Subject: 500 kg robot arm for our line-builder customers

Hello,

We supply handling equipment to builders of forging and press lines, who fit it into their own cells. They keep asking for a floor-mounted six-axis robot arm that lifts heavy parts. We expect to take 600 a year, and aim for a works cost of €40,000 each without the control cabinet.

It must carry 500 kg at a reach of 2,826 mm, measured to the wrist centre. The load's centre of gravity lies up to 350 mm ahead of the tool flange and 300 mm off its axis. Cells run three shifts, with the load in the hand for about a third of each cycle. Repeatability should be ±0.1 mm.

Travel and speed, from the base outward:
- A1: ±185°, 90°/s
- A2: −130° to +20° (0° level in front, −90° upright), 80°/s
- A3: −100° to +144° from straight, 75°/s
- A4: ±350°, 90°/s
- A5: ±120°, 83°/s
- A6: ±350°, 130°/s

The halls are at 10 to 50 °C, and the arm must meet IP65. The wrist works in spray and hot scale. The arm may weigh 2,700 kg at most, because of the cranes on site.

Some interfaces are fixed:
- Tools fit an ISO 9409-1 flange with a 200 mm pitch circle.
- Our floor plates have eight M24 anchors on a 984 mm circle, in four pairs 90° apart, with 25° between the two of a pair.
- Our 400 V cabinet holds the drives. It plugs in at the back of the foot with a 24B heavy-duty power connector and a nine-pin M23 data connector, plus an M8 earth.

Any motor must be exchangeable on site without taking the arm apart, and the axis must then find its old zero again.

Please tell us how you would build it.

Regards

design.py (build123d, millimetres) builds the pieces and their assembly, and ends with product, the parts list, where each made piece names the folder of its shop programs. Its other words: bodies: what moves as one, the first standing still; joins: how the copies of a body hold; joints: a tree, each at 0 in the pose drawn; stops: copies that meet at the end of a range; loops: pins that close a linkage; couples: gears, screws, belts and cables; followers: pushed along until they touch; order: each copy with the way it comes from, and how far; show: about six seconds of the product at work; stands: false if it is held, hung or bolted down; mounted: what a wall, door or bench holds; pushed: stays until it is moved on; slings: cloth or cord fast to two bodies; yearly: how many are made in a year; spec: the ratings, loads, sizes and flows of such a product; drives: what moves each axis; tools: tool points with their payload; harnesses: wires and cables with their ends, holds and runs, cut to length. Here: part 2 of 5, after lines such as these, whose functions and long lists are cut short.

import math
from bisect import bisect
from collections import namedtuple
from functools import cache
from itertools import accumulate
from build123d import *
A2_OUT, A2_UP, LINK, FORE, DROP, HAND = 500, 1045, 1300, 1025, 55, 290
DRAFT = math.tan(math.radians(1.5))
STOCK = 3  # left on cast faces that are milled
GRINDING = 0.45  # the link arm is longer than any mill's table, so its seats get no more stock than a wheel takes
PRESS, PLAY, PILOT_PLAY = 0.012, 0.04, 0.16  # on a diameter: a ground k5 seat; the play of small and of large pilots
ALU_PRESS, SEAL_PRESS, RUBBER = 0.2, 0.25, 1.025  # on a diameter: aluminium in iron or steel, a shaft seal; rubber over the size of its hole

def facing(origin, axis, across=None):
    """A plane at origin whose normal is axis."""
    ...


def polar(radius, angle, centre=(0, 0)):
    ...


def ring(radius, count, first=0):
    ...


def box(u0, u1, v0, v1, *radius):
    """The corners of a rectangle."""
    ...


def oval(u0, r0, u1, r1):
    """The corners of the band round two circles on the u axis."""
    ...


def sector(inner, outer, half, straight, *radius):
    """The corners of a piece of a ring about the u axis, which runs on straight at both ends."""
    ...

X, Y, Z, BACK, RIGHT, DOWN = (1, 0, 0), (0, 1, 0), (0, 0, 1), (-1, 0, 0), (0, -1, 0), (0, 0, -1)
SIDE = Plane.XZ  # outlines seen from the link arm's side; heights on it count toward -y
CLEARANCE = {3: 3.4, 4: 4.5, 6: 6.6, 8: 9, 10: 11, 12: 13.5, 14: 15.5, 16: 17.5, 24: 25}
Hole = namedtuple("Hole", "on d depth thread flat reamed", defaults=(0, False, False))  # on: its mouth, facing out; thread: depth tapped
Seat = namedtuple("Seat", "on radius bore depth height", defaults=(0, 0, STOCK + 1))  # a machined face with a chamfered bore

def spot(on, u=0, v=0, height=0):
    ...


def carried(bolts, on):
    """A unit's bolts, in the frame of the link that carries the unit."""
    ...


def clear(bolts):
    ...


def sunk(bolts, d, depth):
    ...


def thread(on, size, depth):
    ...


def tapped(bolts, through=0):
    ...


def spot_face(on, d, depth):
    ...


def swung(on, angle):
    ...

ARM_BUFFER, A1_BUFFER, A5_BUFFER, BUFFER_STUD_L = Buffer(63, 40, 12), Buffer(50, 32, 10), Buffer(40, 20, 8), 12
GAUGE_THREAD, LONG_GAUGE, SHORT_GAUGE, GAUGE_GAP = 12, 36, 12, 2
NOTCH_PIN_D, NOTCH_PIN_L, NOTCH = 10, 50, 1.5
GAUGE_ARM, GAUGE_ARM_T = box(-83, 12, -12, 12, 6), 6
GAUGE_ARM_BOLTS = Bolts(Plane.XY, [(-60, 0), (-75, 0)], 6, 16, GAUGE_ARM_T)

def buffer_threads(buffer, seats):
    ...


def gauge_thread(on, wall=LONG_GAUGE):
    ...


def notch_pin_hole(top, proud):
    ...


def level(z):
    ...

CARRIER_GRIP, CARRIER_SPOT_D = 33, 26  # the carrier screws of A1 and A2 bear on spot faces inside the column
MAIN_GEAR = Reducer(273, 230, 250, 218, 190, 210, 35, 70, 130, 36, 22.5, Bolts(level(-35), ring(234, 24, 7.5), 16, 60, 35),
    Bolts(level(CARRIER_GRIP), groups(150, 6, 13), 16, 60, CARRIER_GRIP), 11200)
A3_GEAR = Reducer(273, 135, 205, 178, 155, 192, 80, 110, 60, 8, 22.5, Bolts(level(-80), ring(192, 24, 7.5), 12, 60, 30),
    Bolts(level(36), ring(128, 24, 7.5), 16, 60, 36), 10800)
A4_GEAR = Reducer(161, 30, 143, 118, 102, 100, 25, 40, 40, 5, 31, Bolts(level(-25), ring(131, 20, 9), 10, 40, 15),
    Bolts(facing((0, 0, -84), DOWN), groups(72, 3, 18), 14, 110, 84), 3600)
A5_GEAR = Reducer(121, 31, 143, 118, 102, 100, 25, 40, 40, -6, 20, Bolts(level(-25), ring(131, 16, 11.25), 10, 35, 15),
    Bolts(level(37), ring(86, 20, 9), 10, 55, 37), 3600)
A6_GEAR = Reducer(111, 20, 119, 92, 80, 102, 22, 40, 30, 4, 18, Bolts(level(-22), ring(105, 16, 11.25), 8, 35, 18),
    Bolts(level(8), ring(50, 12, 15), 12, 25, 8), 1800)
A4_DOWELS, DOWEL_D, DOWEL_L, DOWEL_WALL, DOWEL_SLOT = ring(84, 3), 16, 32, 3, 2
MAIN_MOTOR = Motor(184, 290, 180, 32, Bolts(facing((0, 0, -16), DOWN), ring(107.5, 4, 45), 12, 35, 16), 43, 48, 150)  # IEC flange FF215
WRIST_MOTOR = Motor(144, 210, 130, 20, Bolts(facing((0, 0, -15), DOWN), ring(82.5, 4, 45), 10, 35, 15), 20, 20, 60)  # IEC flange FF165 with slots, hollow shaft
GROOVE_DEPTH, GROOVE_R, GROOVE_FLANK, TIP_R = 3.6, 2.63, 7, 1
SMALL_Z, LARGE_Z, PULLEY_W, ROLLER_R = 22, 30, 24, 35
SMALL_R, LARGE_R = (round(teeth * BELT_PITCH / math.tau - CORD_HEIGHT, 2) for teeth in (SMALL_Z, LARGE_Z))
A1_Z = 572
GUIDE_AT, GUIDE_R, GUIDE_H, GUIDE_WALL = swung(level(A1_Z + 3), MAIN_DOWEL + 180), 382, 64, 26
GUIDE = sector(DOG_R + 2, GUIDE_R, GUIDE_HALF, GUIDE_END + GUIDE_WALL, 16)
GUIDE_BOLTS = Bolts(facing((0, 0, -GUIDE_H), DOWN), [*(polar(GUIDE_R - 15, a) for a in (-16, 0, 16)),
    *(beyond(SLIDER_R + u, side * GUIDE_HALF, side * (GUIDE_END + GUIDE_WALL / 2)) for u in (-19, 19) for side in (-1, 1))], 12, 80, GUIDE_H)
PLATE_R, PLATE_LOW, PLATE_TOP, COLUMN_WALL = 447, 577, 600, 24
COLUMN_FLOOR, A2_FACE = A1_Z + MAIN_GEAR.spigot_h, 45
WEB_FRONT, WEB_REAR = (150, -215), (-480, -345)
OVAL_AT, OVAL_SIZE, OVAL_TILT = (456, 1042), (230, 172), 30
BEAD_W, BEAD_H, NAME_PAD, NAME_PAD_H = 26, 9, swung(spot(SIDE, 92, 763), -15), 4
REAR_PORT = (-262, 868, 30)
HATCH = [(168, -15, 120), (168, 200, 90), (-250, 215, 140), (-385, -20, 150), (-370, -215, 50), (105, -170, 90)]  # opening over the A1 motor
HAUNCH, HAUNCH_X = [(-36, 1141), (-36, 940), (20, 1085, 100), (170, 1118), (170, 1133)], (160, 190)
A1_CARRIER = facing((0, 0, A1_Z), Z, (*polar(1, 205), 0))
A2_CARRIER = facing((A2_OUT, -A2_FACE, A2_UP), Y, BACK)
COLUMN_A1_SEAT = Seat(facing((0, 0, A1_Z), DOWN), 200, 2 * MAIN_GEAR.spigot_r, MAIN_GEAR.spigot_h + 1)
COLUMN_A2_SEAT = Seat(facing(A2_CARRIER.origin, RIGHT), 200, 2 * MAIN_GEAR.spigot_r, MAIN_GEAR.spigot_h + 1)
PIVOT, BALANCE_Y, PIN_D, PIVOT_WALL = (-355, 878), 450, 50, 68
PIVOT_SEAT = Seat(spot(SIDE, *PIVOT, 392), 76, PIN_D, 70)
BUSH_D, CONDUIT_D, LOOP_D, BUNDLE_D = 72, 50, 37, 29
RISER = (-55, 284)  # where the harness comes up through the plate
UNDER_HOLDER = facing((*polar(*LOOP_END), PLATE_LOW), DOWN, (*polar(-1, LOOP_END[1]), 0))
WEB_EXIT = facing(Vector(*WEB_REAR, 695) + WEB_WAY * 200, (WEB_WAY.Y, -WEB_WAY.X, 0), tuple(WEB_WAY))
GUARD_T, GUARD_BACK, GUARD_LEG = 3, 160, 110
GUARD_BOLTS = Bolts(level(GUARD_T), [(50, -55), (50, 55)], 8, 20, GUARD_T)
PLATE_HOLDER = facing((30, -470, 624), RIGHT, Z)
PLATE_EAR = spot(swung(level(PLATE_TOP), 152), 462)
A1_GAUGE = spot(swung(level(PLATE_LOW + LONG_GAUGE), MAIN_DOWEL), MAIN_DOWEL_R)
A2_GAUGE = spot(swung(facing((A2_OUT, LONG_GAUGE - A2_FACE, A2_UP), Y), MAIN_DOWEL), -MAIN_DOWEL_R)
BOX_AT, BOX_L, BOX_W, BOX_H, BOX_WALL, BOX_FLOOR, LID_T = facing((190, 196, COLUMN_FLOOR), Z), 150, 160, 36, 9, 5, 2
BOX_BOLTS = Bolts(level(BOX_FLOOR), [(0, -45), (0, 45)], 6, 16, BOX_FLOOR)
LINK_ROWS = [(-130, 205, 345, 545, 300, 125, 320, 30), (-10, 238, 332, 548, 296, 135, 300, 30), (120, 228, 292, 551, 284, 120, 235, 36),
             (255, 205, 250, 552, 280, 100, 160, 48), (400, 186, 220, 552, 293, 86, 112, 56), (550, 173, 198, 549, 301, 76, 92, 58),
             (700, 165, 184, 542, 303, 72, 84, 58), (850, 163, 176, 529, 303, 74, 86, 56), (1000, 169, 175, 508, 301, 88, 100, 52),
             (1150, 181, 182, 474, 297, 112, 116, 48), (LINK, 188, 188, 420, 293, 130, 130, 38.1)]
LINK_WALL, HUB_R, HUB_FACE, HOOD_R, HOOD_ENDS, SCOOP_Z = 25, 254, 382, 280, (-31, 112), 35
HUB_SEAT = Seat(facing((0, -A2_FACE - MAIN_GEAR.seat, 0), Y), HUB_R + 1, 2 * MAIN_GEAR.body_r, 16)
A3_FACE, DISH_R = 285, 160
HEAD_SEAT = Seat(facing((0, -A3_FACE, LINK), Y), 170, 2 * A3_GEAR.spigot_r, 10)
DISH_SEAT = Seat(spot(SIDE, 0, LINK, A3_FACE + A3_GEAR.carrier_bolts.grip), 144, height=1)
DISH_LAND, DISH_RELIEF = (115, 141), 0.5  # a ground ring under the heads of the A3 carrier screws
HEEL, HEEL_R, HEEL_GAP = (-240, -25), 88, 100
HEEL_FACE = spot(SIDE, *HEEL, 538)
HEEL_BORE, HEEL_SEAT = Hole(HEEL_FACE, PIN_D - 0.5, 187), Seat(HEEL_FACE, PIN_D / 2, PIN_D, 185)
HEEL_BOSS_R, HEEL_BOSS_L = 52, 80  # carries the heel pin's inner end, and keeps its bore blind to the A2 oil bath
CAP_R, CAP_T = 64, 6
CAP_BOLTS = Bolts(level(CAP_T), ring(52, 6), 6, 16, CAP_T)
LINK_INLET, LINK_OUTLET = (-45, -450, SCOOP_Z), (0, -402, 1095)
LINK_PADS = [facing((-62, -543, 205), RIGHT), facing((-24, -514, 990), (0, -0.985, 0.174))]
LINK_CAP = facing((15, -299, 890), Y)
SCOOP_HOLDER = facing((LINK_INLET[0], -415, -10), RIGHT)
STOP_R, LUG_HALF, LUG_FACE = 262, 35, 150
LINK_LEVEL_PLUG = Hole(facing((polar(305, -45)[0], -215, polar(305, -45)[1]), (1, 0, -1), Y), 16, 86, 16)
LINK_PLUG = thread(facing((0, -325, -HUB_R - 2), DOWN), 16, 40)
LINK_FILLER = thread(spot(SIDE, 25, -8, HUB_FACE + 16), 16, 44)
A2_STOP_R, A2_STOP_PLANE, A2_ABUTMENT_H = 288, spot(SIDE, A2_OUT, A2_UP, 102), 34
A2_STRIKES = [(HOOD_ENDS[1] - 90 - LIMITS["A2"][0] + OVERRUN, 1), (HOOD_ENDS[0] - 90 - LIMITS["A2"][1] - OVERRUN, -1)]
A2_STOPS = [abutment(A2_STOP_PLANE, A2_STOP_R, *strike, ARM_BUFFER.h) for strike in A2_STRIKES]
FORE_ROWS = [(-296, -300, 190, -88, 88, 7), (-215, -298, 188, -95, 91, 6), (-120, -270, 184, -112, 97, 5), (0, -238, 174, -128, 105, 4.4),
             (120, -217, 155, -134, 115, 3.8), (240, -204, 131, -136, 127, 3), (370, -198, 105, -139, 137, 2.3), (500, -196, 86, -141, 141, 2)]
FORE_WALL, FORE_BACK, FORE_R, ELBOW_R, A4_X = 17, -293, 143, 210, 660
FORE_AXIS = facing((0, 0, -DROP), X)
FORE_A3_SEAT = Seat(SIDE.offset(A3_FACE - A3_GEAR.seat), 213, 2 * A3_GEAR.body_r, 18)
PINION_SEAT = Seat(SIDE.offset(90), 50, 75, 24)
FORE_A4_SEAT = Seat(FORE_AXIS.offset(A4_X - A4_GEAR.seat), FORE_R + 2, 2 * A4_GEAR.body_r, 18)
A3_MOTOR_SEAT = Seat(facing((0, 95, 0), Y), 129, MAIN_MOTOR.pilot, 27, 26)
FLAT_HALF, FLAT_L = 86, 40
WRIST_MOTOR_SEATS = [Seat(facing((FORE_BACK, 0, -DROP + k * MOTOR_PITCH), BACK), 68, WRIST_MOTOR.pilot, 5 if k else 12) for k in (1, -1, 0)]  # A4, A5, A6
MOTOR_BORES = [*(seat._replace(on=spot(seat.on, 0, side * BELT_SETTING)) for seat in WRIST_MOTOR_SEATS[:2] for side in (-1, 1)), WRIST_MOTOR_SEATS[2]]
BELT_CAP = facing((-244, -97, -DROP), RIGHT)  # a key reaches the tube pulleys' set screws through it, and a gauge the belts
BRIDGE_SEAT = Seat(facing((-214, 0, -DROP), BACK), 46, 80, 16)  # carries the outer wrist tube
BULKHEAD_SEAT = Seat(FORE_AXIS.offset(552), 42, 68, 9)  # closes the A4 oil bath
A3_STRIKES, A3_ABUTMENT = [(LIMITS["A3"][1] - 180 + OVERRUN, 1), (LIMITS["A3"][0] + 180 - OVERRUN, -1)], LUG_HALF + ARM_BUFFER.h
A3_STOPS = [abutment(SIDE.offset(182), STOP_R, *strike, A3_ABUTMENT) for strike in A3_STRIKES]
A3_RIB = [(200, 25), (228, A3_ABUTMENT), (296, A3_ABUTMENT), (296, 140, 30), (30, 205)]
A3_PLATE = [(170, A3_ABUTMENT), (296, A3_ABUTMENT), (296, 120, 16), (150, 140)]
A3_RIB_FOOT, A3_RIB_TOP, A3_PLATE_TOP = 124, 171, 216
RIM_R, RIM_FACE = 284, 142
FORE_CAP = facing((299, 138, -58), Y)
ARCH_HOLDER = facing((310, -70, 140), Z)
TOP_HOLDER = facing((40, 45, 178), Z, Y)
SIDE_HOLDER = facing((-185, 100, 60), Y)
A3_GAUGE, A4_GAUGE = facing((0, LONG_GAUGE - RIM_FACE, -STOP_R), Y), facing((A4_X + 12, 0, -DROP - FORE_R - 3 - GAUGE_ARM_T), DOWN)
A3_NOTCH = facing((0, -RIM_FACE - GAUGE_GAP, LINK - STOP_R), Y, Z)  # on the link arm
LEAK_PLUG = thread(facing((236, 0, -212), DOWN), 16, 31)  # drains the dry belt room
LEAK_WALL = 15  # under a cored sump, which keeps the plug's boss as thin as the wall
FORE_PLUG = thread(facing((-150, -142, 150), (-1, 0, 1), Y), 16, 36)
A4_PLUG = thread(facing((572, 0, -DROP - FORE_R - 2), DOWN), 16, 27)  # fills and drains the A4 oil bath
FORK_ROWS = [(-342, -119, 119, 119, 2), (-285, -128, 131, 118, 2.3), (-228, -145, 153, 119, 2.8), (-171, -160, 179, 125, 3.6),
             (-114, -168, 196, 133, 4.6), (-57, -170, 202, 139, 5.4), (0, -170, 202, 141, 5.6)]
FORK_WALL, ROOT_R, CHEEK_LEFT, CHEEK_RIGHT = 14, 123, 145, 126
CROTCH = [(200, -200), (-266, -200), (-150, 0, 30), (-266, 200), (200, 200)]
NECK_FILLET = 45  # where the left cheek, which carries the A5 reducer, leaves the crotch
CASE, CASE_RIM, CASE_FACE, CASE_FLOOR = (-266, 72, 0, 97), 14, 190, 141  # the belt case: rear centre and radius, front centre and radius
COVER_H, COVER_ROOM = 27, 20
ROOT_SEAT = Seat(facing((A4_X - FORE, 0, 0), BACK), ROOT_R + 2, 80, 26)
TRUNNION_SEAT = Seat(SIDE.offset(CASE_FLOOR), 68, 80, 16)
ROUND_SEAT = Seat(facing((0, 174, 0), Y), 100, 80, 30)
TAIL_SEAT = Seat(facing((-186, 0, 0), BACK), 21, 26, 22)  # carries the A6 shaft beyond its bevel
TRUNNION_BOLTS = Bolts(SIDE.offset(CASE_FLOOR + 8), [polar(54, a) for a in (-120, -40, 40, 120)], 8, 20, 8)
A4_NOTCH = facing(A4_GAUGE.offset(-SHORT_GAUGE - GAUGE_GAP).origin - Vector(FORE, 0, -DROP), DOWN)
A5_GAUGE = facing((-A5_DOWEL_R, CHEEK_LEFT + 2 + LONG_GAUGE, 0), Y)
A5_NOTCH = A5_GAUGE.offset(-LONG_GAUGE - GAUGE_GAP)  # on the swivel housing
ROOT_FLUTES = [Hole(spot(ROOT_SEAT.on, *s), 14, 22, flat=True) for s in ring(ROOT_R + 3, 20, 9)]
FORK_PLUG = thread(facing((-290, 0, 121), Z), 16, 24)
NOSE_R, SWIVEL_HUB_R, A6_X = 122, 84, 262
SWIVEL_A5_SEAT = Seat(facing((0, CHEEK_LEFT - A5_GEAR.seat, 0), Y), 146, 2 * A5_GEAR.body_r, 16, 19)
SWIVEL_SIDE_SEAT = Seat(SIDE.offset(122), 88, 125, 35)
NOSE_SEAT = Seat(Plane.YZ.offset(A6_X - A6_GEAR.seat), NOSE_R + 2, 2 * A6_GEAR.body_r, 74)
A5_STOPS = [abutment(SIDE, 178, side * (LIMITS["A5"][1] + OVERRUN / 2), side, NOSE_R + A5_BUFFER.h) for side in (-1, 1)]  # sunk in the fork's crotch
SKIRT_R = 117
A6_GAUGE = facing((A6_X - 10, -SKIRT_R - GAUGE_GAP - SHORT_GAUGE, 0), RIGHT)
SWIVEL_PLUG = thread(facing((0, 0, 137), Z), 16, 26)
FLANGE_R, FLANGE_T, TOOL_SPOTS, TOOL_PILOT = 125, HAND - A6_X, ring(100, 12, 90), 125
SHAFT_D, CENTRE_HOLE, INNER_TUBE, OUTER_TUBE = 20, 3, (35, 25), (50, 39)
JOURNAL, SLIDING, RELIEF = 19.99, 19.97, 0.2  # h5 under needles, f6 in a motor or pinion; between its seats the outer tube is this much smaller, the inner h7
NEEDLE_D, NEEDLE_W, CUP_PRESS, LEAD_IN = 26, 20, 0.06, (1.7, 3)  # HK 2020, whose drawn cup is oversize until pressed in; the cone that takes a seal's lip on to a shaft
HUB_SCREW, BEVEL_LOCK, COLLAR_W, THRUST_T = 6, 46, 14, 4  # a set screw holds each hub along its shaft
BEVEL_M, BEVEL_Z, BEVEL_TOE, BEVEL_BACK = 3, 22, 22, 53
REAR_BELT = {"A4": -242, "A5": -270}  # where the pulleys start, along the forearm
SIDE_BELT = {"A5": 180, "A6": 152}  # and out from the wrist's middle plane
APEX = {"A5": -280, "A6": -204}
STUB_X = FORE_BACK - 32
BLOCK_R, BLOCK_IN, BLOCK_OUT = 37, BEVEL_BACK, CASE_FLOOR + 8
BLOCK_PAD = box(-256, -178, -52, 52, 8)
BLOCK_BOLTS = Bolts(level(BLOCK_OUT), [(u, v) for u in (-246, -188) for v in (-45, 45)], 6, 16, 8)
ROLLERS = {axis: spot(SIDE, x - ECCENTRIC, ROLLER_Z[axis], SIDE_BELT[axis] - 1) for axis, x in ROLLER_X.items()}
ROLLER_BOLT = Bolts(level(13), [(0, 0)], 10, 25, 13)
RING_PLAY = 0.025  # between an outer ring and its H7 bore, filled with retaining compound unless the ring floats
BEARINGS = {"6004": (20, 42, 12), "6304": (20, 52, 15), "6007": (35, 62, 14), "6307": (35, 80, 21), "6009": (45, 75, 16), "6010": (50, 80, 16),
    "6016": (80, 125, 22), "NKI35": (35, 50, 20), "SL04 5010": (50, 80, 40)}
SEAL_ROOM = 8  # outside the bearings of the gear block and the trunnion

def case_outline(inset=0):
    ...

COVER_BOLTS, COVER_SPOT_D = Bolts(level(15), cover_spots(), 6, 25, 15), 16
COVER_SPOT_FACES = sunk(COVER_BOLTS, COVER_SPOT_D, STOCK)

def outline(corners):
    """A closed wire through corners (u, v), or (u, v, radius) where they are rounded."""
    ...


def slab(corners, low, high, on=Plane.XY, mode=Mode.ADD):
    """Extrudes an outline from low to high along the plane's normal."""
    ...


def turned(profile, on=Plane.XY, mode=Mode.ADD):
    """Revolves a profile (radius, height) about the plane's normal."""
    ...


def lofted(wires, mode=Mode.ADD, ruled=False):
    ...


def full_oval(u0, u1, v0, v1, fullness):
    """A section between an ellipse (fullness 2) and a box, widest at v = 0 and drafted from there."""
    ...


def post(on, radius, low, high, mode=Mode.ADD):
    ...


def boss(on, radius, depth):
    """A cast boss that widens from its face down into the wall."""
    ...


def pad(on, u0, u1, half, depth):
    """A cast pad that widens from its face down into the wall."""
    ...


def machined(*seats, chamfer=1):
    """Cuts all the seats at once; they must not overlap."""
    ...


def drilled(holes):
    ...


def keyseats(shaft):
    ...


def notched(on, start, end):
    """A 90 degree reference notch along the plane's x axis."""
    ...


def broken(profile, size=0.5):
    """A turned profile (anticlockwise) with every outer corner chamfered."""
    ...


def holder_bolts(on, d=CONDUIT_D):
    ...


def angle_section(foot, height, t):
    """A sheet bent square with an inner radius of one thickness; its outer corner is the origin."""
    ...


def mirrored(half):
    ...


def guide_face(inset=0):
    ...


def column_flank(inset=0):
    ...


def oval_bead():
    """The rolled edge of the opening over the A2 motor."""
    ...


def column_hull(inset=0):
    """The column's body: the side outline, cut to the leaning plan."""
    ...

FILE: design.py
def column_room():
    inner, (x0, y0), (x1, y1) = MAIN_GEAR.spigot_h - A2_FACE, WEB_FRONT, WEB_REAR
    with BuildPart(mode=Mode.PRIVATE) as room:
        add(column_hull(COLUMN_WALL))
        slab([(900, inner), (158, inner, 46), (x0 - 20, y0 + 20, 106), (x1, y1 + COLUMN_WALL), (x1, -500), (900, -500)], 500, 1400, mode=Mode.SUBTRACT)
        post(Plane.XY, 900, 400, COLUMN_FLOOR, Mode.SUBTRACT)
    return room.part


@cache
def column_casting():
    with BuildPart() as column:
        add(column_hull())
        turned([(0, A1_Z - STOCK), (194, A1_Z - STOCK), (198, PLATE_LOW), (PLATE_R, PLATE_LOW, 3), (PLATE_R, PLATE_TOP, 8), (230, 612), (0, 612)])
        add(column_room(), mode=Mode.SUBTRACT)
        slab(HAUNCH, *HAUNCH_X, Plane.YZ)
        slab(HATCH, 800, 1400, mode=Mode.SUBTRACT)
        with BuildSketch(SIDE.offset(-60)):
            with Locations(OVAL_AT):
                Ellipse(*OVAL_SIZE, rotation=OVAL_TILT)
        extrude(amount=-400, mode=Mode.SUBTRACT)
        add(oval_bead())
        add(column_flank(-NAME_PAD_H) & Solid.make_loft([NAME_PAD.offset(-y) * outline(box(-u, u, -v, v, 10)) for y, u, v in ((325, 129, 50), (365, 122, 43))], True))
        turned([(0, 0), (REAR_PORT[2] - 3, 0), (REAR_PORT[2] + 3, 170), (0, 170)], facing((REAR_PORT[0], 170, REAR_PORT[1]), Y), Mode.SUBTRACT)
        turned([(0, -5), (198, -5), (194, STOCK), (0, STOCK)], COLUMN_A2_SEAT.on)
        turned([(0, -175), (70, -175, 20), (70, STOCK), (0, STOCK)], PIVOT_SEAT.on)
        turned([(0, -176), (46, -176), (46, -PIVOT_WALL, 6), (PIN_D / 2 - STOCK, -PIVOT_WALL), (PIN_D / 2 - STOCK, 10), (0, 10)], PIVOT_SEAT.on, Mode.SUBTRACT)
        slab([(-400, PLATE_LOW + 1), (-470, PLATE_LOW + 1), (-470, 672, 4), (-448, 672, 6), (-436, 612, 12), (-400, 598)], 12, 48, Plane.YZ)
        slab(box(-50, 20, -28, 28, 12), PLATE_LOW + 1 - PLATE_TOP, 0, PLATE_EAR)
        # abutments of the A2 buffers, and the pad for the A1 stop
        for angle, sense in A2_STRIKES:
            block = [(256, ARM_BUFFER.h), (321, ARM_BUFFER.h), (321, 130), (232, 130, 8)]
            slab([(u, sense * v, *radius) for u, v, *radius in block], -70, A2_ABUTMENT_H, swung(A2_STOP_PLANE, angle))
        slab(GUIDE, -STOCK, 5, GUIDE_AT)
        boss(A1_GAUGE, 16, 6)
        for seat in (COLUMN_A1_SEAT, COLUMN_A2_SEAT):
            post(seat.on, seat.bore / 2 - STOCK, -seat.depth, 10, Mode.SUBTRACT)
        post(facing((*RISER, 0), Z), BUSH_D / 2, 560, COLUMN_FLOOR + 1, Mode.SUBTRACT)
        post(WEB_EXIT, BUSH_D / 2, -COLUMN_WALL - 2, 1, Mode.SUBTRACT)
    return column.part


COLUMN_RINGS = clear(carried(MAIN_GEAR.carrier_bolts, A1_CARRIER)), clear(carried(MAIN_GEAR.carrier_bolts, A2_CARRIER))
COLUMN_SPOT_FACES = [sunk(carried(MAIN_GEAR.carrier_bolts, on), CARRIER_SPOT_D, STOCK) for on in (A1_CARRIER, A2_CARRIER)]
BOX_THREADS = [thread(facing(BOX_AT.from_local_coords((*s, PLATE_LOW - COLUMN_FLOOR)), DOWN), 6, 34) for s in BOX_BOLTS.spots]
COLUMN_HOLES = [*buffer_threads(ARM_BUFFER, A2_STOPS), *tapped(carried(GUIDE_BOLTS, GUIDE_AT)), *tapped(carried(GUARD_BOLTS, WEB_EXIT), COLUMN_WALL),
                *tapped(holder_bolts(PLATE_HOLDER)), *tapped(holder_bolts(UNDER_HOLDER, LOOP_D)), *BOX_THREADS, thread(PLATE_EAR, 8, 13),
                gauge_thread(A1_GAUGE), gauge_thread(A2_GAUGE)]


def make_column():
    with BuildPart() as column:
        add(column_casting())
        machined(COLUMN_A1_SEAT, COLUMN_A2_SEAT, PIVOT_SEAT)
        slab(guide_face(), -STOCK - 1, 0, GUIDE_AT, Mode.SUBTRACT)
        drilled([*COLUMN_SPOT_FACES[0], *COLUMN_SPOT_FACES[1]])
        drilled([*COLUMN_RINGS[0], *COLUMN_RINGS[1], *COLUMN_HOLES])
    return column.part


GUARD_FACE = [(-GUARD_BACK + 20, -30), (-105, -80, 8), (68, -80, 8), (68, 80, 8), (-GUARD_BACK + 20, 80)]


def make_cable_guard():
    with BuildPart() as guard:
        slab(GUARD_FACE, 0, GUARD_T)
        slab(angle_section(20, GUARD_LEG, GUARD_T), -30, 80, facing((-GUARD_BACK, 0, GUARD_T), RIGHT, BACK).offset(-50))
        drilled([*clear(GUARD_BOLTS), Hole(level(GUARD_T), BUSH_D - 10, GUARD_T + 1, flat=True)])
    return guard.part


# ---------------------------------------------------------------- link arm
def link_half(width, outer, inner, band, flank, belly):
    depth = outer - inner
    return [(band, -outer + band * DRAFT, 24), (width, -outer + flank, 0.55 * flank), (belly, -inner - 0.33 * depth, 0.3 * depth),
        (0.55 * belly, -inner - belly * DRAFT, 0.55 * depth)]


def link_section(z, front, rear, outer, inner, front_band, rear_band, flank, wall=0):
    if wall:
        rear, rear_band = min(rear, front + 55), min(rear_band, front_band + 90)
    outer, inner, belly = outer - wall, inner + wall, front - 8 - wall
    ahead = link_half(front - wall, outer, inner, front_band - wall / 3, 0.3 * (outer - inner), belly)
    behind = link_half(rear - wall, outer, inner, rear_band - wall / 3, flank - wall / 2, belly)
    return level(z) * outline([(0, -outer), *ahead, (0, -inner), *((-x, y, r) for x, y, r in reversed(behind))])


def link_room():
    with BuildPart(mode=Mode.PRIVATE) as room:
        lofted([link_section(*row, LINK_WALL) for row in [*LINK_ROWS[1:-1], (1200, 184, 184, 458, 296, 119, 122, 45)]])
        post(spot(SIDE, 0, LINK), DISH_R + 34, 200, 600, Mode.SUBTRACT)
        slab([(-420, 252), (-138, 16, 8), (-105, SCOOP_Z + 28, 40), (231, SCOOP_Z + 28, 136), (231, -200), (-420, -200)], 200, 600, SIDE, Mode.SUBTRACT)
    return room.part


@cache
def cored_mouth(r, face):
    """The chamfered mouth of a bore that is ground to radius r."""
    return [(0, face - 5), (r + 0.8, face - 5), (r + 0.8, face), (r - GRINDING, face + 0.8 + GRINDING)]


def link_casting():
    _, width, _, outer, inner, band, _, flank = LINK_ROWS[-1]
    head, seat, r = spot(SIDE, 0, LINK), -HUB_SEAT.on.origin.Y - GRINDING, MAIN_GEAR.body_r
    heel = [(-400, 0), polar(HEEL_R, 165, HEEL), (*polar(HEEL_R / math.cos(math.radians(40)), 205, HEEL), HEEL_R)]
    with BuildPart() as link:
        # beam and head
        lofted([link_section(*row) for row in LINK_ROWS])
        revolve(level(LINK) * Face(outline([(0, -outer), *link_half(width, outer, inner, band, flank, width - 8), (0, -inner)])), Axis(head.origin, RIGHT), 180)
        add(link_room(), mode=Mode.SUBTRACT)
        # heel, the scoop over the hub, and the slot in which the counterbalance rod swings
        slab([*heel, polar(HEEL_R, 245, HEEL), (-100, -200), (-400, -200)], 200, HUB_FACE + 1, SIDE, Mode.SUBTRACT)
        slab([*heel, (*polar(HEEL_R / math.cos(math.radians(40)), 285, HEEL), HEEL_R), (-90.5, SCOOP_Z, 12), (197, SCOOP_Z, 110), (197, -200), (-400, -200)],
            HUB_FACE, 600, SIDE, Mode.SUBTRACT)
        slab([(-570, 60), (-HUB_FACE, -105), (-HUB_FACE, -200), (-570, -200)], 60, 300, Plane.YZ, Mode.SUBTRACT)
        slab([(-420, 215), (-172, 8, 40), (-140, -60), (-140, -200), (-420, -200)], BALANCE_Y - HEEL_GAP / 2, BALANCE_Y + HEEL_GAP / 2, SIDE, Mode.SUBTRACT)
        post(HEEL_FACE, CAP_R + 2, 0, 30, Mode.SUBTRACT)
        # hub with the oil bath of the A2 reducer, and the hood whose ends meet the buffers
        turned([(0, seat), (HUB_R, seat), (HUB_R, HUB_FACE + 2, 14), (0, HUB_FACE + 2)], SIDE)
        hood = Plane(SIDE.location * Rot(0, 0, HOOD_ENDS[0])) * (Plane.XZ * Face(outline([(HUB_R + 2, 70), (HOOD_R, 70, 5), (HOOD_R, 135, 30), (HUB_R - 6, 190),
            (HUB_R - 6, 120), (HUB_R + 2, 120)])))
        revolve(hood, Axis((0, 0, 0), RIGHT), HOOD_ENDS[1] - HOOD_ENDS[0])
        for angle, sense in zip(HOOD_ENDS, (1, -1)):
            slab([(HUB_R + 4, -sense), (320, -sense, 4), (320, 40 * sense, 25), (250, 115 * sense), (HUB_R + 4, 40 * sense)], 72, 133, swung(SIDE, angle))
        boss(LINK_LEVEL_PLUG.on, 16, 62)
        pad(SCOOP_HOLDER, -45, 45, 15, 36)
        boss(LINK_PLUG.on, 18, 10)
        boss(LINK_FILLER.on, 18, 18)
        turned([*cored_mouth(r, seat), (r - GRINDING, seat + 14), (r + 4, seat + 20), (r + 4, HUB_FACE - 22, 20), (0, HUB_FACE - 22)], SIDE, Mode.SUBTRACT)
        turned([(0, 0), (HEEL_BOSS_R, 0, 3), (HEEL_BOSS_R, -HEEL_BOSS_L, 25), (0, -HEEL_BOSS_L)], spot(SIDE, *HEEL, BALANCE_Y - HEEL_GAP / 2))
        # dished head, and the lug that meets the A3 buffers
        boss(HEAD_SEAT.on.offset(GRINDING), 162, 65)
        pilot, bottom = HEAD_SEAT.bore / 2, A3_FACE + HEAD_SEAT.depth
        turned([*cored_mouth(pilot, A3_FACE - GRINDING), (pilot - GRINDING, bottom), (0, bottom)], head, Mode.SUBTRACT)
        floor = -DISH_SEAT.on.origin.Y - DISH_RELIEF
        turned([(0, floor), (DISH_R - 5, floor, 10), (DISH_R + 14, 560), (0, 560)], head, Mode.SUBTRACT)
        turned(box(*DISH_LAND, -DISH_RELIEF, GRINDING), DISH_SEAT.on)
        slab([(-320, LINK - 370), (-LUG_FACE, LINK - STOP_R - 35, 20), (-LUG_FACE, LINK - STOP_R + 35, 8), (-320, LINK - STOP_R + 40)], -LUG_HALF, LUG_HALF, Plane.YZ)
        # mounting pads, the flute between them, cable ways and the core's port
        slab(box(-62, 62, -34, 34, 6), 0, 20, LINK_PADS[0], Mode.SUBTRACT)
        slab(box(-60, 60, -34, 34, 6), -14, 0, LINK_PADS[1])
        lofted([level(z) * outline([(x - 22, -y - 3), (x + 22, -y - 3), (x, -y + 6)]) for z, x, y in ((262, -70, 555), (450, -60, 549), (700, -46, 540),
            (925, -32, 523))], Mode.SUBTRACT)
        boss(LINK_CAP, 36, 14)
        post(LINK_CAP, 24, -40, 1, Mode.SUBTRACT)
        post(facing(LINK_INLET, Z), BUSH_D / 2, -1, 45, Mode.SUBTRACT)
        post(facing(LINK_OUTLET, Z), BUSH_D / 2, -15, 70, Mode.SUBTRACT)
    return link.part


LINK_HOLES = [*tapped(carried(MAIN_GEAR.case_bolts, facing((0, -A2_FACE, 0), Y))), *clear(carried(A3_GEAR.carrier_bolts, spot(SIDE, 0, LINK, A3_FACE))),
              *tapped(carried(CAP_BOLTS, HEEL_FACE)), *(thread(spot(on, u, 6), 8, 9) for on in LINK_PADS for u in (-14, 14)),
              *tapped(holder_bolts(SCOOP_HOLDER)), notch_pin_hole(A3_NOTCH, LUG_FACE - RIM_FACE - GAUGE_GAP), LINK_PLUG, LINK_FILLER, LINK_LEVEL_PLUG]


def make_link_arm():
    with BuildPart() as link:
        add(link_casting())
        machined(HUB_SEAT, HEAD_SEAT, DISH_SEAT)
        drilled([HEEL_BORE, *LINK_HOLES])
        post(HEEL_FACE, HEEL_SEAT.radius, -HEEL_SEAT.depth, 0, Mode.SUBTRACT)
    return link.part


# ---------------------------------------------------------------- forearm
def fore_section(x, bottom, top, right, left, fullness, wall=0):
    return Plane((x, 0, 0), x_dir=Z, z_dir=BACK) * full_oval(bottom + wall, top - wall, right + wall, left - wall, fullness)


def fore_room():
    with BuildPart(mode=Mode.PRIVATE) as room:
        lofted([fore_section(*row, FORE_WALL) for row in [(FORE_BACK + 20, *FORE_ROWS[0][1:]), *FORE_ROWS[1:-1], (505, *FORE_ROWS[-1][1:])]])
        slab(box(-150, 150, -62, 62), -22, -2, BRIDGE_SEAT.on, Mode.SUBTRACT)
        post(A3_MOTOR_SEAT.on, 146, -26, 40, Mode.SUBTRACT)
    return room.part


@cache
def forearm_casting():
    face, r3, front, r4 = A3_FACE - A3_GEAR.seat + STOCK, A3_GEAR.body_r, A4_X - A4_GEAR.seat + STOCK, A4_GEAR.body_r
    with BuildPart() as arm:
        lofted([fore_section(*row) for row in FORE_ROWS])
        turned([(0, 492), (FORE_R - 4, 492), (FORE_R, 497), (FORE_R, front), (0, front)], FORE_AXIS)
        turned([(0, 55), (150, 55), (ELBOW_R, 122, 20), (ELBOW_R, face), (0, face)], SIDE)
        boss(A3_MOTOR_SEAT.on.offset(STOCK), 126, 40)
        boss(FORE_CAP, 62, 25)
        for holder, half in ((ARCH_HOLDER, 48), (TOP_HOLDER, 40), (SIDE_HOLDER, 40)):
            lofted([holder.offset(z) * outline(box(-half - k, half + k, -18 - k, 18 + k, 10)) for z, k in ((0, 0), (-62, 6))], ruled=True)
        boss(LEAK_PLUG.on, 16, 14)
        boss(BELT_CAP, 33, 14)
        pad(A4_GAUGE.offset(-GAUGE_ARM_T), -84, -53, 12, 8)
        boss(A4_PLUG.on, 18, 8)
        add(fore_room(), mode=Mode.SUBTRACT)
        # floor of the A3 oil bath, a rib and a plate behind each buffer, the rim with the gauge, and bearing hubs
        turned([(0, 72), (158, 72), (190, 108), (190, 125), (0, 125)], SIDE)
        for angle, sense in A3_STRIKES:
            for corners, top in ((A3_RIB, A3_RIB_TOP), (A3_PLATE, A3_PLATE_TOP)):
                slab([(u, sense * v, *radius) for u, v, *radius in corners], A3_RIB_FOOT, top, swung(SIDE, angle))
        post(SIDE, FORE_A3_SEAT.radius + 3, face, 220, Mode.SUBTRACT)
        bends = [(*polar(RIM_R / math.cos(math.radians(20)), a), RIM_R - 40) for a in (-38, -78)]
        slab([polar(195, -16), polar(RIM_R, -16), *bends, (*polar(RIM_R, -100), 20), polar(195, -125), polar(195, -70)], RIM_FACE - 16, RIM_FACE, SIDE)
        boss(A3_GAUGE, 14, 24)
        boss(FORE_PLUG.on, 18, 10)
        turned([(0, 88), (153, 88, 6), (153, 118), (r3 + 4, 118, 3), (r3 + 4, face - 24), (r3 - STOCK, face - 18), (r3 - STOCK, 200), (0, 200)], SIDE, Mode.SUBTRACT)
        post(PINION_SEAT.on, 48, -30, STOCK)
        post(PINION_SEAT.on, 33, -40, 10, Mode.SUBTRACT)
        post(BRIDGE_SEAT.on, 45, -10, STOCK)
        post(BRIDGE_SEAT.on, 36, -30, 10, Mode.SUBTRACT)
        # cored openings
        turned([(0, 500), (r4 + 4, 500), (r4 + 4, 537, 8), (30, 537), (30, 555), (40, 555), (40, 550), (r4 + 4, 550, 6), (r4 + 4, front - 24),
            (r4 - STOCK, front - 18), (r4 - STOCK, 700), (0, 700)], FORE_AXIS, Mode.SUBTRACT)
        post(A3_MOTOR_SEAT.on, A3_MOTOR_SEAT.bore / 2 - STOCK, -30, 40, Mode.SUBTRACT)
        post(A3_MOTOR_SEAT.on, A3_MOTOR_SEAT.radius - 2 * STOCK, STOCK, 40, Mode.SUBTRACT)
        post(FORE_CAP, 45, -40, 5, Mode.SUBTRACT)
        post(BELT_CAP, 24, -30, 5, Mode.SUBTRACT)
        turned([(0, -LEAK_WALL), (9, -LEAK_WALL, 3), (22, -2 * LEAK_WALL), (0, -2 * LEAK_WALL)], LEAK_PLUG.on, Mode.SUBTRACT)
        for seat in WRIST_MOTOR_SEATS:
            post(seat.on, 56, -21, 10, Mode.SUBTRACT)
    return arm.part


def motor_plane(seat, across):
    return facing(seat.on.origin, tuple(-seat.on.z_dir), across)


A3_MOTOR, WRIST_MOTORS = motor_plane(A3_MOTOR_SEAT, BACK), [motor_plane(seat, Y) for seat in WRIST_MOTOR_SEATS]
FORE_HOLES = [*tapped(carried(A3_GEAR.case_bolts, SIDE.offset(A3_FACE))), *tapped(carried(A4_GEAR.case_bolts, FORE_AXIS.offset(A4_X))),
              *tapped(carried(MAIN_MOTOR.bolts, A3_MOTOR), 26), *(h for on in WRIST_MOTORS for h in tapped(carried(WRIST_MOTOR.bolts, on))),
              *tapped(holder_bolts(ARCH_HOLDER)), *tapped(holder_bolts(TOP_HOLDER, BUNDLE_D)), *tapped(holder_bolts(SIDE_HOLDER, BUNDLE_D)),
              *buffer_threads(ARM_BUFFER, A3_STOPS), gauge_thread(A3_GAUGE), *tapped(carried(GAUGE_ARM_BOLTS, A4_GAUGE)), FORE_PLUG, A4_PLUG, LEAK_PLUG]


END_FLATS = box(-270, 270, -FLAT_HALF, FLAT_HALF)  # the vises grip the motor end by two milled flats
MOTOR_END = facing(WRIST_MOTOR_SEATS[2].on.origin, BACK, Z)


def make_forearm():
    with BuildPart() as arm:
        add(forearm_casting())
        post(MOTOR_END, 300, 0, 10, Mode.SUBTRACT)
        for side in (-1, 1):
            slab(END_FLATS, -FLAT_L, 0, spot(MOTOR_END, 0, 2 * side * FLAT_HALF), Mode.SUBTRACT)
        machined(FORE_A3_SEAT, PINION_SEAT, FORE_A4_SEAT, A3_MOTOR_SEAT, BRIDGE_SEAT, BULKHEAD_SEAT, *MOTOR_BORES[::2])
        machined(*MOTOR_BORES[1::2])
        drilled(FORE_HOLES)
    return arm.part


# ---------------------------------------------------------------- wrist castings
def fork_section(x, right, left, half, fullness, wall=0):
    return Plane.YZ.offset(x) * full_oval(right + wall, left - wall, wall - half, half - wall, fullness)


def block_outline(more=0):
    return oval(APEX["A5"], BLOCK_R + more, APEX["A6"], BLOCK_R + more)


def fork_room():
    with BuildPart(mode=Mode.PRIVATE) as room:
        lofted([fork_section(*row, FORK_WALL) for row in [(-335, *FORK_ROWS[0][1:]), *FORK_ROWS[1:5]]])
        slab([(x - 13, *rest) for x, *rest in CROTCH], -250, 250, SIDE, Mode.SUBTRACT)
        slab(box(-400, 0, -150, 150), CHEEK_RIGHT - 2, 200, SIDE, Mode.SUBTRACT)
        post(TAIL_SEAT.on, TAIL_SEAT.radius - 2, -30, STOCK, Mode.SUBTRACT)
        for on in A5_STOPS:
            turned([(0, -26), (16, -26), (32, -10), (32, 20), (0, 20)], on, Mode.SUBTRACT)
    return room.part


def fork_gap():
    """The room between the cheeks; the neck's fillet stays clear of the A5 reducer's bolt ring."""
    with BuildPart(mode=Mode.PRIVATE) as gap:
        slab(CROTCH, -CHEEK_LEFT - 2, 250, SIDE)
        fillet(gap.edges().group_by(Axis.Y)[-1].sort_by(Axis.X)[:3], NECK_FILLET)
        post(SIDE, A5_GEAR.flange_r, -CHEEK_LEFT - 2, 0)
    return gap.part


@cache
def fork_casting():
    sections = [fork_section(*row) for row in FORK_ROWS]
    crown = sections[-1].edges().sort_by(Axis.Z)[-1]
    with BuildPart() as fork:
        lofted(sections)
        revolve(Face(Wire([crown, Edge.make_line(crown @ 1, crown @ 0)])), Axis.Y, 180)
        turned([(0, STOCK), (ROOT_R, STOCK), (ROOT_R, -28, 4), (110, -36), (0, -36)], ROOT_SEAT.on)
        slab(case_outline(), 60, CHEEK_RIGHT + 1, SIDE)
        add(fork_gap(), mode=Mode.SUBTRACT)
        post(SIDE, 104, -CHEEK_LEFT - 5, STOCK - CHEEK_LEFT)
        for on in A5_STOPS:
            post(on, A5_BUFFER.d / 2 + 5, 0, 20, Mode.SUBTRACT)
        boss(FORK_PLUG.on, 18, 10)
        # the belt case, with pads for the gear block, the trunnion and the guide rollers
        slab(case_outline(), CHEEK_RIGHT, CASE_FACE + STOCK, SIDE)
        slab(case_outline(CASE_RIM), CASE_FLOOR - 2, 250, SIDE, Mode.SUBTRACT)
        slab(BLOCK_PAD, CASE_FLOOR - 3, CASE_FLOOR + STOCK, SIDE)
        post(TRUNNION_SEAT.on, 66, -3, STOCK)
        for on in ROLLERS.values():
            post(on, 10, CASE_FLOOR - 3 + on.origin.Y, STOCK)
        add(fork_room(), mode=Mode.SUBTRACT)
        slab(block_outline(STOCK), 40, CASE_FLOOR - 14, SIDE, Mode.SUBTRACT)
        slab(block_outline(-STOCK), 40, 160, SIDE, Mode.SUBTRACT)
        post(ROOT_SEAT.on, 36.5, -40, 10, Mode.SUBTRACT)
        post(SIDE, 40 - STOCK, -250, 160, Mode.SUBTRACT)
        post(ROUND_SEAT.on, ROUND_SEAT.radius + 1.5, STOCK, 50, Mode.SUBTRACT)
    return fork.part


ROLLER_SEATS = [Seat(on, 12) for on in ROLLERS.values()]
FORK_RING = clear(carried(A5_GEAR.carrier_bolts, facing((0, CHEEK_LEFT, 0), Y))._replace(on=ROUND_SEAT.on, grip=29))
FORK_HOLES = [*tapped(carried(A4_GEAR.carrier_bolts, Plane.YZ.offset(A4_X - FORE)), 30), *tapped(carried(COVER_BOLTS, SIDE.offset(CASE_FACE))),
    *tapped(TRUNNION_BOLTS, 15),
              *tapped(carried(BLOCK_BOLTS, SIDE)), *(h for on in ROLLERS.values() for h in tapped(carried(ROLLER_BOLT, on))), FORK_PLUG,
              *(Hole(spot(ROOT_SEAT.on, *s), DOWEL_D, DOWEL_L / 2 + 2) for s in A4_DOWELS), *buffer_threads(A5_BUFFER, A5_STOPS),
              notch_pin_hole(A4_NOTCH, -A4_NOTCH.origin.Z - ROOT_R), gauge_thread(A5_GAUGE), *(thread(spot(A5_GAUGE, 0, v, 10), 8, 14) for v in (-28, 28))]
A5_GAUGE_FACE, TAIL_FACE = spot_face(A5_GAUGE, 30, 14), spot_face(TAIL_SEAT.on, 2 * TAIL_SEAT.radius, STOCK)

def make_wrist_fork():
    with BuildPart() as fork:
        add(fork_casting())
        slab(case_outline(-5), CASE_FACE, 250, SIDE, Mode.SUBTRACT)
        slab(box(-258, -176, -54, 54), CASE_FLOOR, 150, SIDE, Mode.SUBTRACT)
        slab(block_outline(PLAY / 2), CASE_FLOOR - 15, 150, SIDE, Mode.SUBTRACT)
        post(SIDE, 106, -CHEEK_LEFT, -140, Mode.SUBTRACT)
        machined(ROOT_SEAT, TRUNNION_SEAT, ROUND_SEAT, *ROLLER_SEATS)
        post(TAIL_SEAT.on, TAIL_SEAT.bore / 2, -TAIL_SEAT.depth, 1, Mode.SUBTRACT)
        drilled([A5_GAUGE_FACE, TAIL_FACE, *ROOT_FLUTES])
        drilled(FORK_RING + FORK_HOLES)
    return fork.part


@cache
def swivel_casting():
    left, r5, nose, r6 = CHEEK_LEFT - A5_GEAR.seat + STOCK, A5_GEAR.body_r, A6_X - A6_GEAR.seat + STOCK, A6_GEAR.body_r
    with BuildPart() as swivel:
        turned([(0, -left), (A5_GEAR.flange_r, -left), (A5_GEAR.flange_r, -72, 6), (135, -62, 10), (135, 62, 90), (SWIVEL_HUB_R, 117),
            (SWIVEL_HUB_R, 122 + STOCK), (0, 122 + STOCK)], SIDE)
        turned([(0, 10), (NOSE_R - 10, 10), (NOSE_R - 3, 150), (NOSE_R, 156), (NOSE_R, nose), (0, nose)], Plane.YZ)
        pad(A6_GAUGE.offset(-GAUGE_ARM_T), -84, -36, 12, 8)
        revolve(swung(Plane.YZ, 145) * (Plane.XZ * Face(outline([(112, 106), (NOSE_R + 1, 110, 3), (NOSE_R + 1, 122, 3), (112, 126)]))), Axis.X, 70)
        boss(SWIVEL_PLUG.on, 18, 8)
        turned([(0, -130), (r5 - STOCK, -130), (r5 - STOCK, 16 - left), (r5 + 3, 22 - left), (r5 + 3, 52, 70), (76, 94, 8), (0, 94)],
            SIDE, Mode.SUBTRACT)
        turned([(0, 60), (92, 60), (101, 136, 8), (r6 - 8, 136), (r6 - 8, 151), (r6 - STOCK, 151), (r6 - STOCK, 240), (0, 240)], Plane.YZ, Mode.SUBTRACT)
        # the ring with the A5 reducer's threads runs on through the nose's hollow
        slab(sector(r5 + 4, A5_GEAR.flange_r - 1, 40, 5), STOCK - left, -72, SIDE)
        turned([(0, 80), (75, 80, 3), (80, 105), (0, 105)], SIDE)
        post(SIDE, 57, 70, 130, Mode.SUBTRACT)
    return swivel.part


A5_PIN_ROOM = notch_pin_hole(A5_NOTCH, A5_GEAR.seat)._replace(d=CLEARANCE[NOTCH_PIN_D], reamed=False)  # the pin is tight in the reducer's flange only
SWIVEL_HOLES = [*tapped(carried(A5_GEAR.case_bolts, facing((0, CHEEK_LEFT, 0), Y))), *tapped(carried(A6_GEAR.case_bolts, Plane.YZ.offset(A6_X))),
    *tapped(carried(GAUGE_ARM_BOLTS, A6_GAUGE)), A5_PIN_ROOM, SWIVEL_PLUG]


def make_swivel_housing():
    with BuildPart() as swivel:
        add(swivel_casting())
        machined(SWIVEL_A5_SEAT, SWIVEL_SIDE_SEAT, NOSE_SEAT)
        drilled(SWIVEL_HOLES)
    return swivel.part


@cache
def cover_casting():
    with BuildPart() as cover:
        lofted([level(z) * outline(case_outline(inset)) for z, inset in ((-STOCK, -0.1), (COVER_H, 0.7))], ruled=True)
        fillet(cover.edges().group_by(Axis.Z)[-1], 17)
        lofted([level(z) * outline(case_outline(CASE_RIM + inset)) for z, inset in ((-STOCK - 1, 0), (6, 1), (COVER_ROOM, 14))], Mode.SUBTRACT, True)
        with Locations(*(h.on for h in COVER_SPOT_FACES)):
            Cone(COVER_SPOT_D / 2, COVER_SPOT_D / 2 + 1, COVER_H, align=(Align.CENTER, Align.CENTER, Align.MIN), mode=Mode.SUBTRACT)
    return cover.part


def make_oval_cover():
    with BuildPart() as cover:
        add(cover_casting())
        post(Plane.XY, 400, -10, 0, Mode.SUBTRACT)
        drilled(COVER_SPOT_FACES)
        drilled(clear(COVER_BOLTS))
    return cover.part


# ---------------------------------------------------------------- the wrist's turned and milled pieces
ROUND_COVER = broken([(0, -34), (40 - PLAY / 2, -34), (40 - PLAY / 2, 0), (99, 0), (99, 8), (74, 8), (72, 21), (71, 22), (58, 24), (56.5, 28), (55.5, 29), (0, 29)], 1)
TOOL_FLANGE = broken([(0, 5), (A6_GEAR.spigot_r, 5), (A6_GEAR.spigot_r, 0), (113, 0), (113, -20), (SKIRT_R, -20), (SKIRT_R, 6), (FLANGE_R, 16), (FLANGE_R, FLANGE_T),
                      (TOOL_PILOT / 2, FLANGE_T), (TOOL_PILOT / 2, FLANGE_T - 8), (0, FLANGE_T - 8)], 1)
TOOL_HOLES = [Hole(spot(level(FLANGE_T), *TOOL_SPOTS[0]), 12, FLANGE_T + 2, reamed=True), *(thread(spot(level(FLANGE_T), *s), 12, FLANGE_T + 3.5)
    for s in TOOL_SPOTS[1:])]
ROUND_COVER_HOLES = clear(A5_GEAR.carrier_bolts._replace(on=level(8), grip=8))
TRUNNION_HOLES = clear(TRUNNION_BOLTS._replace(on=level(BLOCK_OUT)))
FLANGE_SINKS = sunk(A6_GEAR.carrier_bolts, 20, 12)
FLANGE_NOTCH = facing((-SKIRT_R, 0, 0), BACK, Z), -24, -2
CROSS_BEARING, PIVOT_BEARING = (BLOCK_OUT - SEAL_ROOM - BEARINGS[name][2] for name in ("6304", "6007"))
OIL_WAYS = [Hole(facing((*s, 159.5), Z), 16, 13) for s in ring(72, 6, 30)]  # the A6 reducer shares the swivel housing's bath
TRUNNION = broken([(31, BLOCK_IN), (39, BLOCK_IN), (39, 83), ((TRUNNION_SEAT.bore + PRESS) / 2, 86), ((TRUNNION_SEAT.bore + PRESS) / 2, CASE_FLOOR),
    (63, CASE_FLOOR), (63, BLOCK_OUT), (31, BLOCK_OUT), (31, PIVOT_BEARING), (28, PIVOT_BEARING), (28, 67), (31, 67)])
A6_SUPPORT = broken([(21, BLOCK_IN), (28, BLOCK_IN), (28, 124), (52, 148), (A6_GEAR.body_r + ALU_PRESS / 2, 148), (A6_GEAR.body_r + ALU_PRESS / 2, 159.5),
    (21, 159.5), (21, 148), (18, 148), (18, 65), (21, 65)])


def centred(end):
    """A shaft's end with its centre hole."""
    return [(CENTRE_HOLE / 3 ** 0.5, end), (0, end - CENTRE_HOLE)]


def collared(d, collar, collar_from, collar_to, end, start=BEVEL_TOE, inside=None):
    """A bevel's shaft: two seats and the collar that lies between its bearings."""
    r = (d + PRESS) / 2
    return broken([(r, start), (r, collar_from), (collar / 2, collar_from), (collar / 2, collar_to), (r, collar_to), (r, end), *(inside or [*centred(end), (0, start)])])


Shaft = namedtuple("Shaft", "d profile keys sides", defaults=((1,),))
BEVEL_KEY, MID_PULLEY = 40, PULLEY_W / 2
CROSS_SHAFTS = {axis: Shaft(SHAFT_D, collared(SHAFT_D, 27, BLOCK_IN + 12, CROSS_BEARING, at + PULLEY_W), (BEVEL_KEY, at + MID_PULLEY)) for axis,
    at in SIDE_BELT.items()}
# A seat toward an oil bath holds a needle bearing with a seal behind it. No bearing lies under a keyseat.
WET_SEAT, PIVOT_END, PIVOT_NEEDLE, REAR_NEEDLE = 26, SIDE_BELT["A6"] + PULLEY_W, SIDE_BELT["A6"] - NEEDLE_W, -160
PIVOT_BORE = [(NEEDLE_D / 2, PIVOT_END), (NEEDLE_D / 2, PIVOT_NEEDLE), (11, PIVOT_NEEDLE), (11, WET_SEAT), (NEEDLE_D / 2, WET_SEAT), (NEEDLE_D / 2, 0)]
PIVOT_TUBE = Shaft(INNER_TUBE[0], collared(INNER_TUBE[0], 41, 67, PIVOT_BEARING, PIVOT_END, 0, PIVOT_BORE), (BEVEL_KEY, SIDE_BELT["A6"] + MID_PULLEY))
A6_INPUT_SHAFT = Shaft(SHAFT_D, collared(SHAFT_D, 25, 65, 148, 200), (BEVEL_KEY, 182))
STUBS = {axis: Shaft(SHAFT_D, broken([(0, STUB_X), (SLIDING / 2, STUB_X), (SLIDING / 2, at), ((SHAFT_D + PRESS) / 2, at), ((SHAFT_D + PRESS) / 2, at + PULLEY_W),
    *centred(at + PULLEY_W)]), (STUB_X + 16, at + MID_PULLEY)) for axis, at in REAR_BELT.items()}
Long = namedtuple("Long", "d bore start steps keys sides seats", defaults=((1,), ()))  # steps: each diameter, and where it ends; seats: honed for needle bearings
A5_INPUT_SHAFT = Long(SHAFT_D, 0, -85, [(SLIDING, -46), (JOURNAL, SIDE_BELT["A5"]), (SHAFT_D + PRESS, SIDE_BELT["A5"] + PULLEY_W)],
    (-67, SIDE_BELT["A5"] + MID_PULLEY), (1, -1))
# The A4 tube's rear bearing and keyed pulley go on inside the forearm, where no press can be backed: they slide on, with retaining compound.
A4_TUBE = Long(*OUTER_TUBE, REAR_BELT["A4"] - LEAD_IN[1], [(OUTER_TUBE[0] + more, end) for more, end in ((-RING_PLAY, -195), (-RELIEF, 535), (PRESS, A4_X - 50))],
    (REAR_BELT["A4"] + MID_PULLEY, A4_X - 80))
A5_TAIL, A5_NOSE, A6_TAIL = FORE_BACK + 6, FORE + APEX["A6"] - BEVEL_BACK - THRUST_T, FORE + TAIL_SEAT.on.origin.X
A5_TUBE = Long(*INNER_TUBE, A5_TAIL - 1, [(INNER_TUBE[0] + more, end) for more, end in ((PRESS, -245), (0, 605), (PRESS, 720), (0, A5_NOSE))],
    (REAR_BELT["A5"] + MID_PULLEY, FORE + APEX["A5"] - BEVEL_KEY), seats=[(A5_TAIL - 1, REAR_NEEDLE + NEEDLE_W), (A5_NOSE - WET_SEAT, A5_NOSE)])
# The A6 bevel sits between two needle bearings and two thrust bearings; a third needle bearing lifts the shaft's whirling speed to twice the motor's.
A6_SHAFT = Long(SHAFT_D, 0, STUB_X, [(SLIDING, A5_TAIL), (JOURNAL, A5_NOSE + THRUST_T), (SHAFT_D + PRESS, 795), (JOURNAL, A6_TAIL + NEEDLE_W + 1)],
    (STUB_X + 16, FORE + APEX["A6"] - BEVEL_KEY))
# The middle motor's spigot keeps a disc in its seat, whose bearing takes the A5 belt's pull.
# That bearing floats in a plain bore, since the warm aluminium forearm grows more than the steel tube; the 6307 in the fork locates the tube
BEARING_DISC = broken([(31, FORE_BACK + 4), ((WRIST_MOTOR.pilot - PILOT_PLAY) / 2, FORE_BACK + 4), ((WRIST_MOTOR.pilot - PILOT_PLAY) / 2, FORE_BACK + WRIST_MOTOR_SEATS[2].depth),
    (40, FORE_BACK + WRIST_MOTOR_SEATS[2].depth), (40, A5_TAIL + 14), (31, A5_TAIL + 14)])
PULLER_THREADS = [thread(facing((*s, FORE_BACK + 4), DOWN), 6, 11) for s in ring(48, 2)]


def round_piece(profile, holes=()):
    with BuildPart() as piece:
        turned(profile)
        for group in holes:
            drilled(group)
    return piece.part


def keyed_shaft(s):
    with BuildPart() as shaft:
        turned(s.profile)
        keyseats(s)
    return shaft.part


def stretches(s):
    """Diameter, start and end of each step of a long shaft."""
    return [(d, start, end) for (d, end), start in zip(s.steps, [s.start, *(end for _, end in s.steps)])]


def lead_in(s):
    r = s.steps[0][0] / 2
    return [(r - LEAD_IN[0], s.start), (r, s.start + LEAD_IN[1])]


def long_shaft(s):
    skin = [(d / 2, z) for d, *ends in stretches(s) for z in ends]
    with BuildPart() as shaft:
        turned([(s.bore / 2, s.start), *lead_in(s), *skin[1:], (s.bore / 2, skin[-1][1])])
        for span in s.seats:
            post(Plane.XY, NEEDLE_D / 2, *span, Mode.SUBTRACT)
        keyseats(s)
    return shaft.part


def make_bearing_disc():
    return round_piece(BEARING_DISC, [PULLER_THREADS])


def make_round_cover():
    return round_piece(ROUND_COVER, [ROUND_COVER_HOLES])


def make_tool_flange():
    with BuildPart() as flange:
        add(round_piece(TOOL_FLANGE, [FLANGE_SINKS, clear(A6_GEAR.carrier_bolts) + TOOL_HOLES]))
        notched(*FLANGE_NOTCH)
    return flange.part


def make_trunnion():
    return round_piece(TRUNNION, [TRUNNION_HOLES])


def make_a6_support():
    return round_piece(A6_SUPPORT, [OIL_WAYS])


def make_a5_cross_shaft():
    return keyed_shaft(CROSS_SHAFTS["A5"])


def make_a6_cross_shaft():
    return keyed_shaft(CROSS_SHAFTS["A6"])


def make_pivot_tube():
    return keyed_shaft(PIVOT_TUBE)


def make_a6_input_shaft():
    return keyed_shaft(A6_INPUT_SHAFT)


def make_a4_stub_shaft():
    return keyed_shaft(STUBS["A4"])


def make_a5_stub_shaft():
    return keyed_shaft(STUBS["A5"])


def make_a5_input_shaft():
    return long_shaft(A5_INPUT_SHAFT)


def make_a4_tube():
    return long_shaft(A4_TUBE)


def make_a5_tube():
    return long_shaft(A5_TUBE)


def make_a6_shaft():
    return long_shaft(A6_SHAFT)


def flank(module, teeth, backlash=0):
    """Radius and half angle of a 20 degree involute tooth, from root to tip."""
    pitch = module * teeth / 2
    base, involute = pitch * math.cos(math.radians(20)), lambda r: math.tan(a := math.acos(min(base / r, 1))) - a
    start = max(base, pitch - module)
    radii = (pitch - 1.25 * module, start, (start + pitch + module) / 2, pitch + module)
    return [(r, math.degrees((math.pi * module / 2 - backlash) / (2 * pitch) + involute(pitch) - involute(r))) for r in radii]


def toothed(side, teeth):
    """A gear's outline from one flank; the first tooth lies on +x."""
    edges = []
    for k in range(teeth):
        up, down = ([Vector(*polar(r, 360 * k / teeth + way * a)) for r, a in side[::-way]] for way in (-1, 1))
        following = Vector(*polar(side[0][0], 360 * (k + 1) / teeth - side[0][1]))
        edges += [Edge.make_line(*up[:2]), Edge.make_three_point_arc(*up[1:]), Edge.make_line(up[-1], down[0]),
                  Edge.make_three_point_arc(*down[:3]), Edge.make_line(*down[2:]), Edge.make_line(down[-1], following)]
    return Wire(edges)


def hub_lock(bore, radius, z, angle=90):
    return thread(facing((*polar(radius, angle), z), (*polar(1, angle), 0), Z), HUB_SCREW, radius - bore / 2 + 3)


def pulley_lock(bore):
    """It lies in a groove: opposite the key, or between the two keys."""
    return hub_lock(bore, LARGE_R, MID_PULLEY, 360 / LARGE_Z * (8 if bore == SHAFT_D else LARGE_Z / 2))


def belt_groove(radius):
    """The corners of the groove on +x: its round root, two flanks, and the rounded tips of the teeth beside it."""
    lean = math.radians(GROOVE_FLANK)
    apex = radius - GROOVE_DEPTH + GROOVE_R - GROOVE_R / math.sin(lean)
    tip = radius - 0.4, (radius - 0.4 - apex) * math.tan(lean)
    clear_of = polar(1, 75, tip)
    return [(apex, 0, GROOVE_R), *mirrored([(*tip, TIP_R), clear_of, (radius + 8, clear_of[1])])]


def grooved_rim(radius, teeth):
    post(Plane.XY, radius, 0, PULLEY_W)
    with BuildSketch() as grooves:
        with PolarLocations(0, teeth):
            add(Face(outline(belt_groove(radius))))
    extrude(grooves.sketch, PULLEY_W, dir=Z, mode=Mode.SUBTRACT)
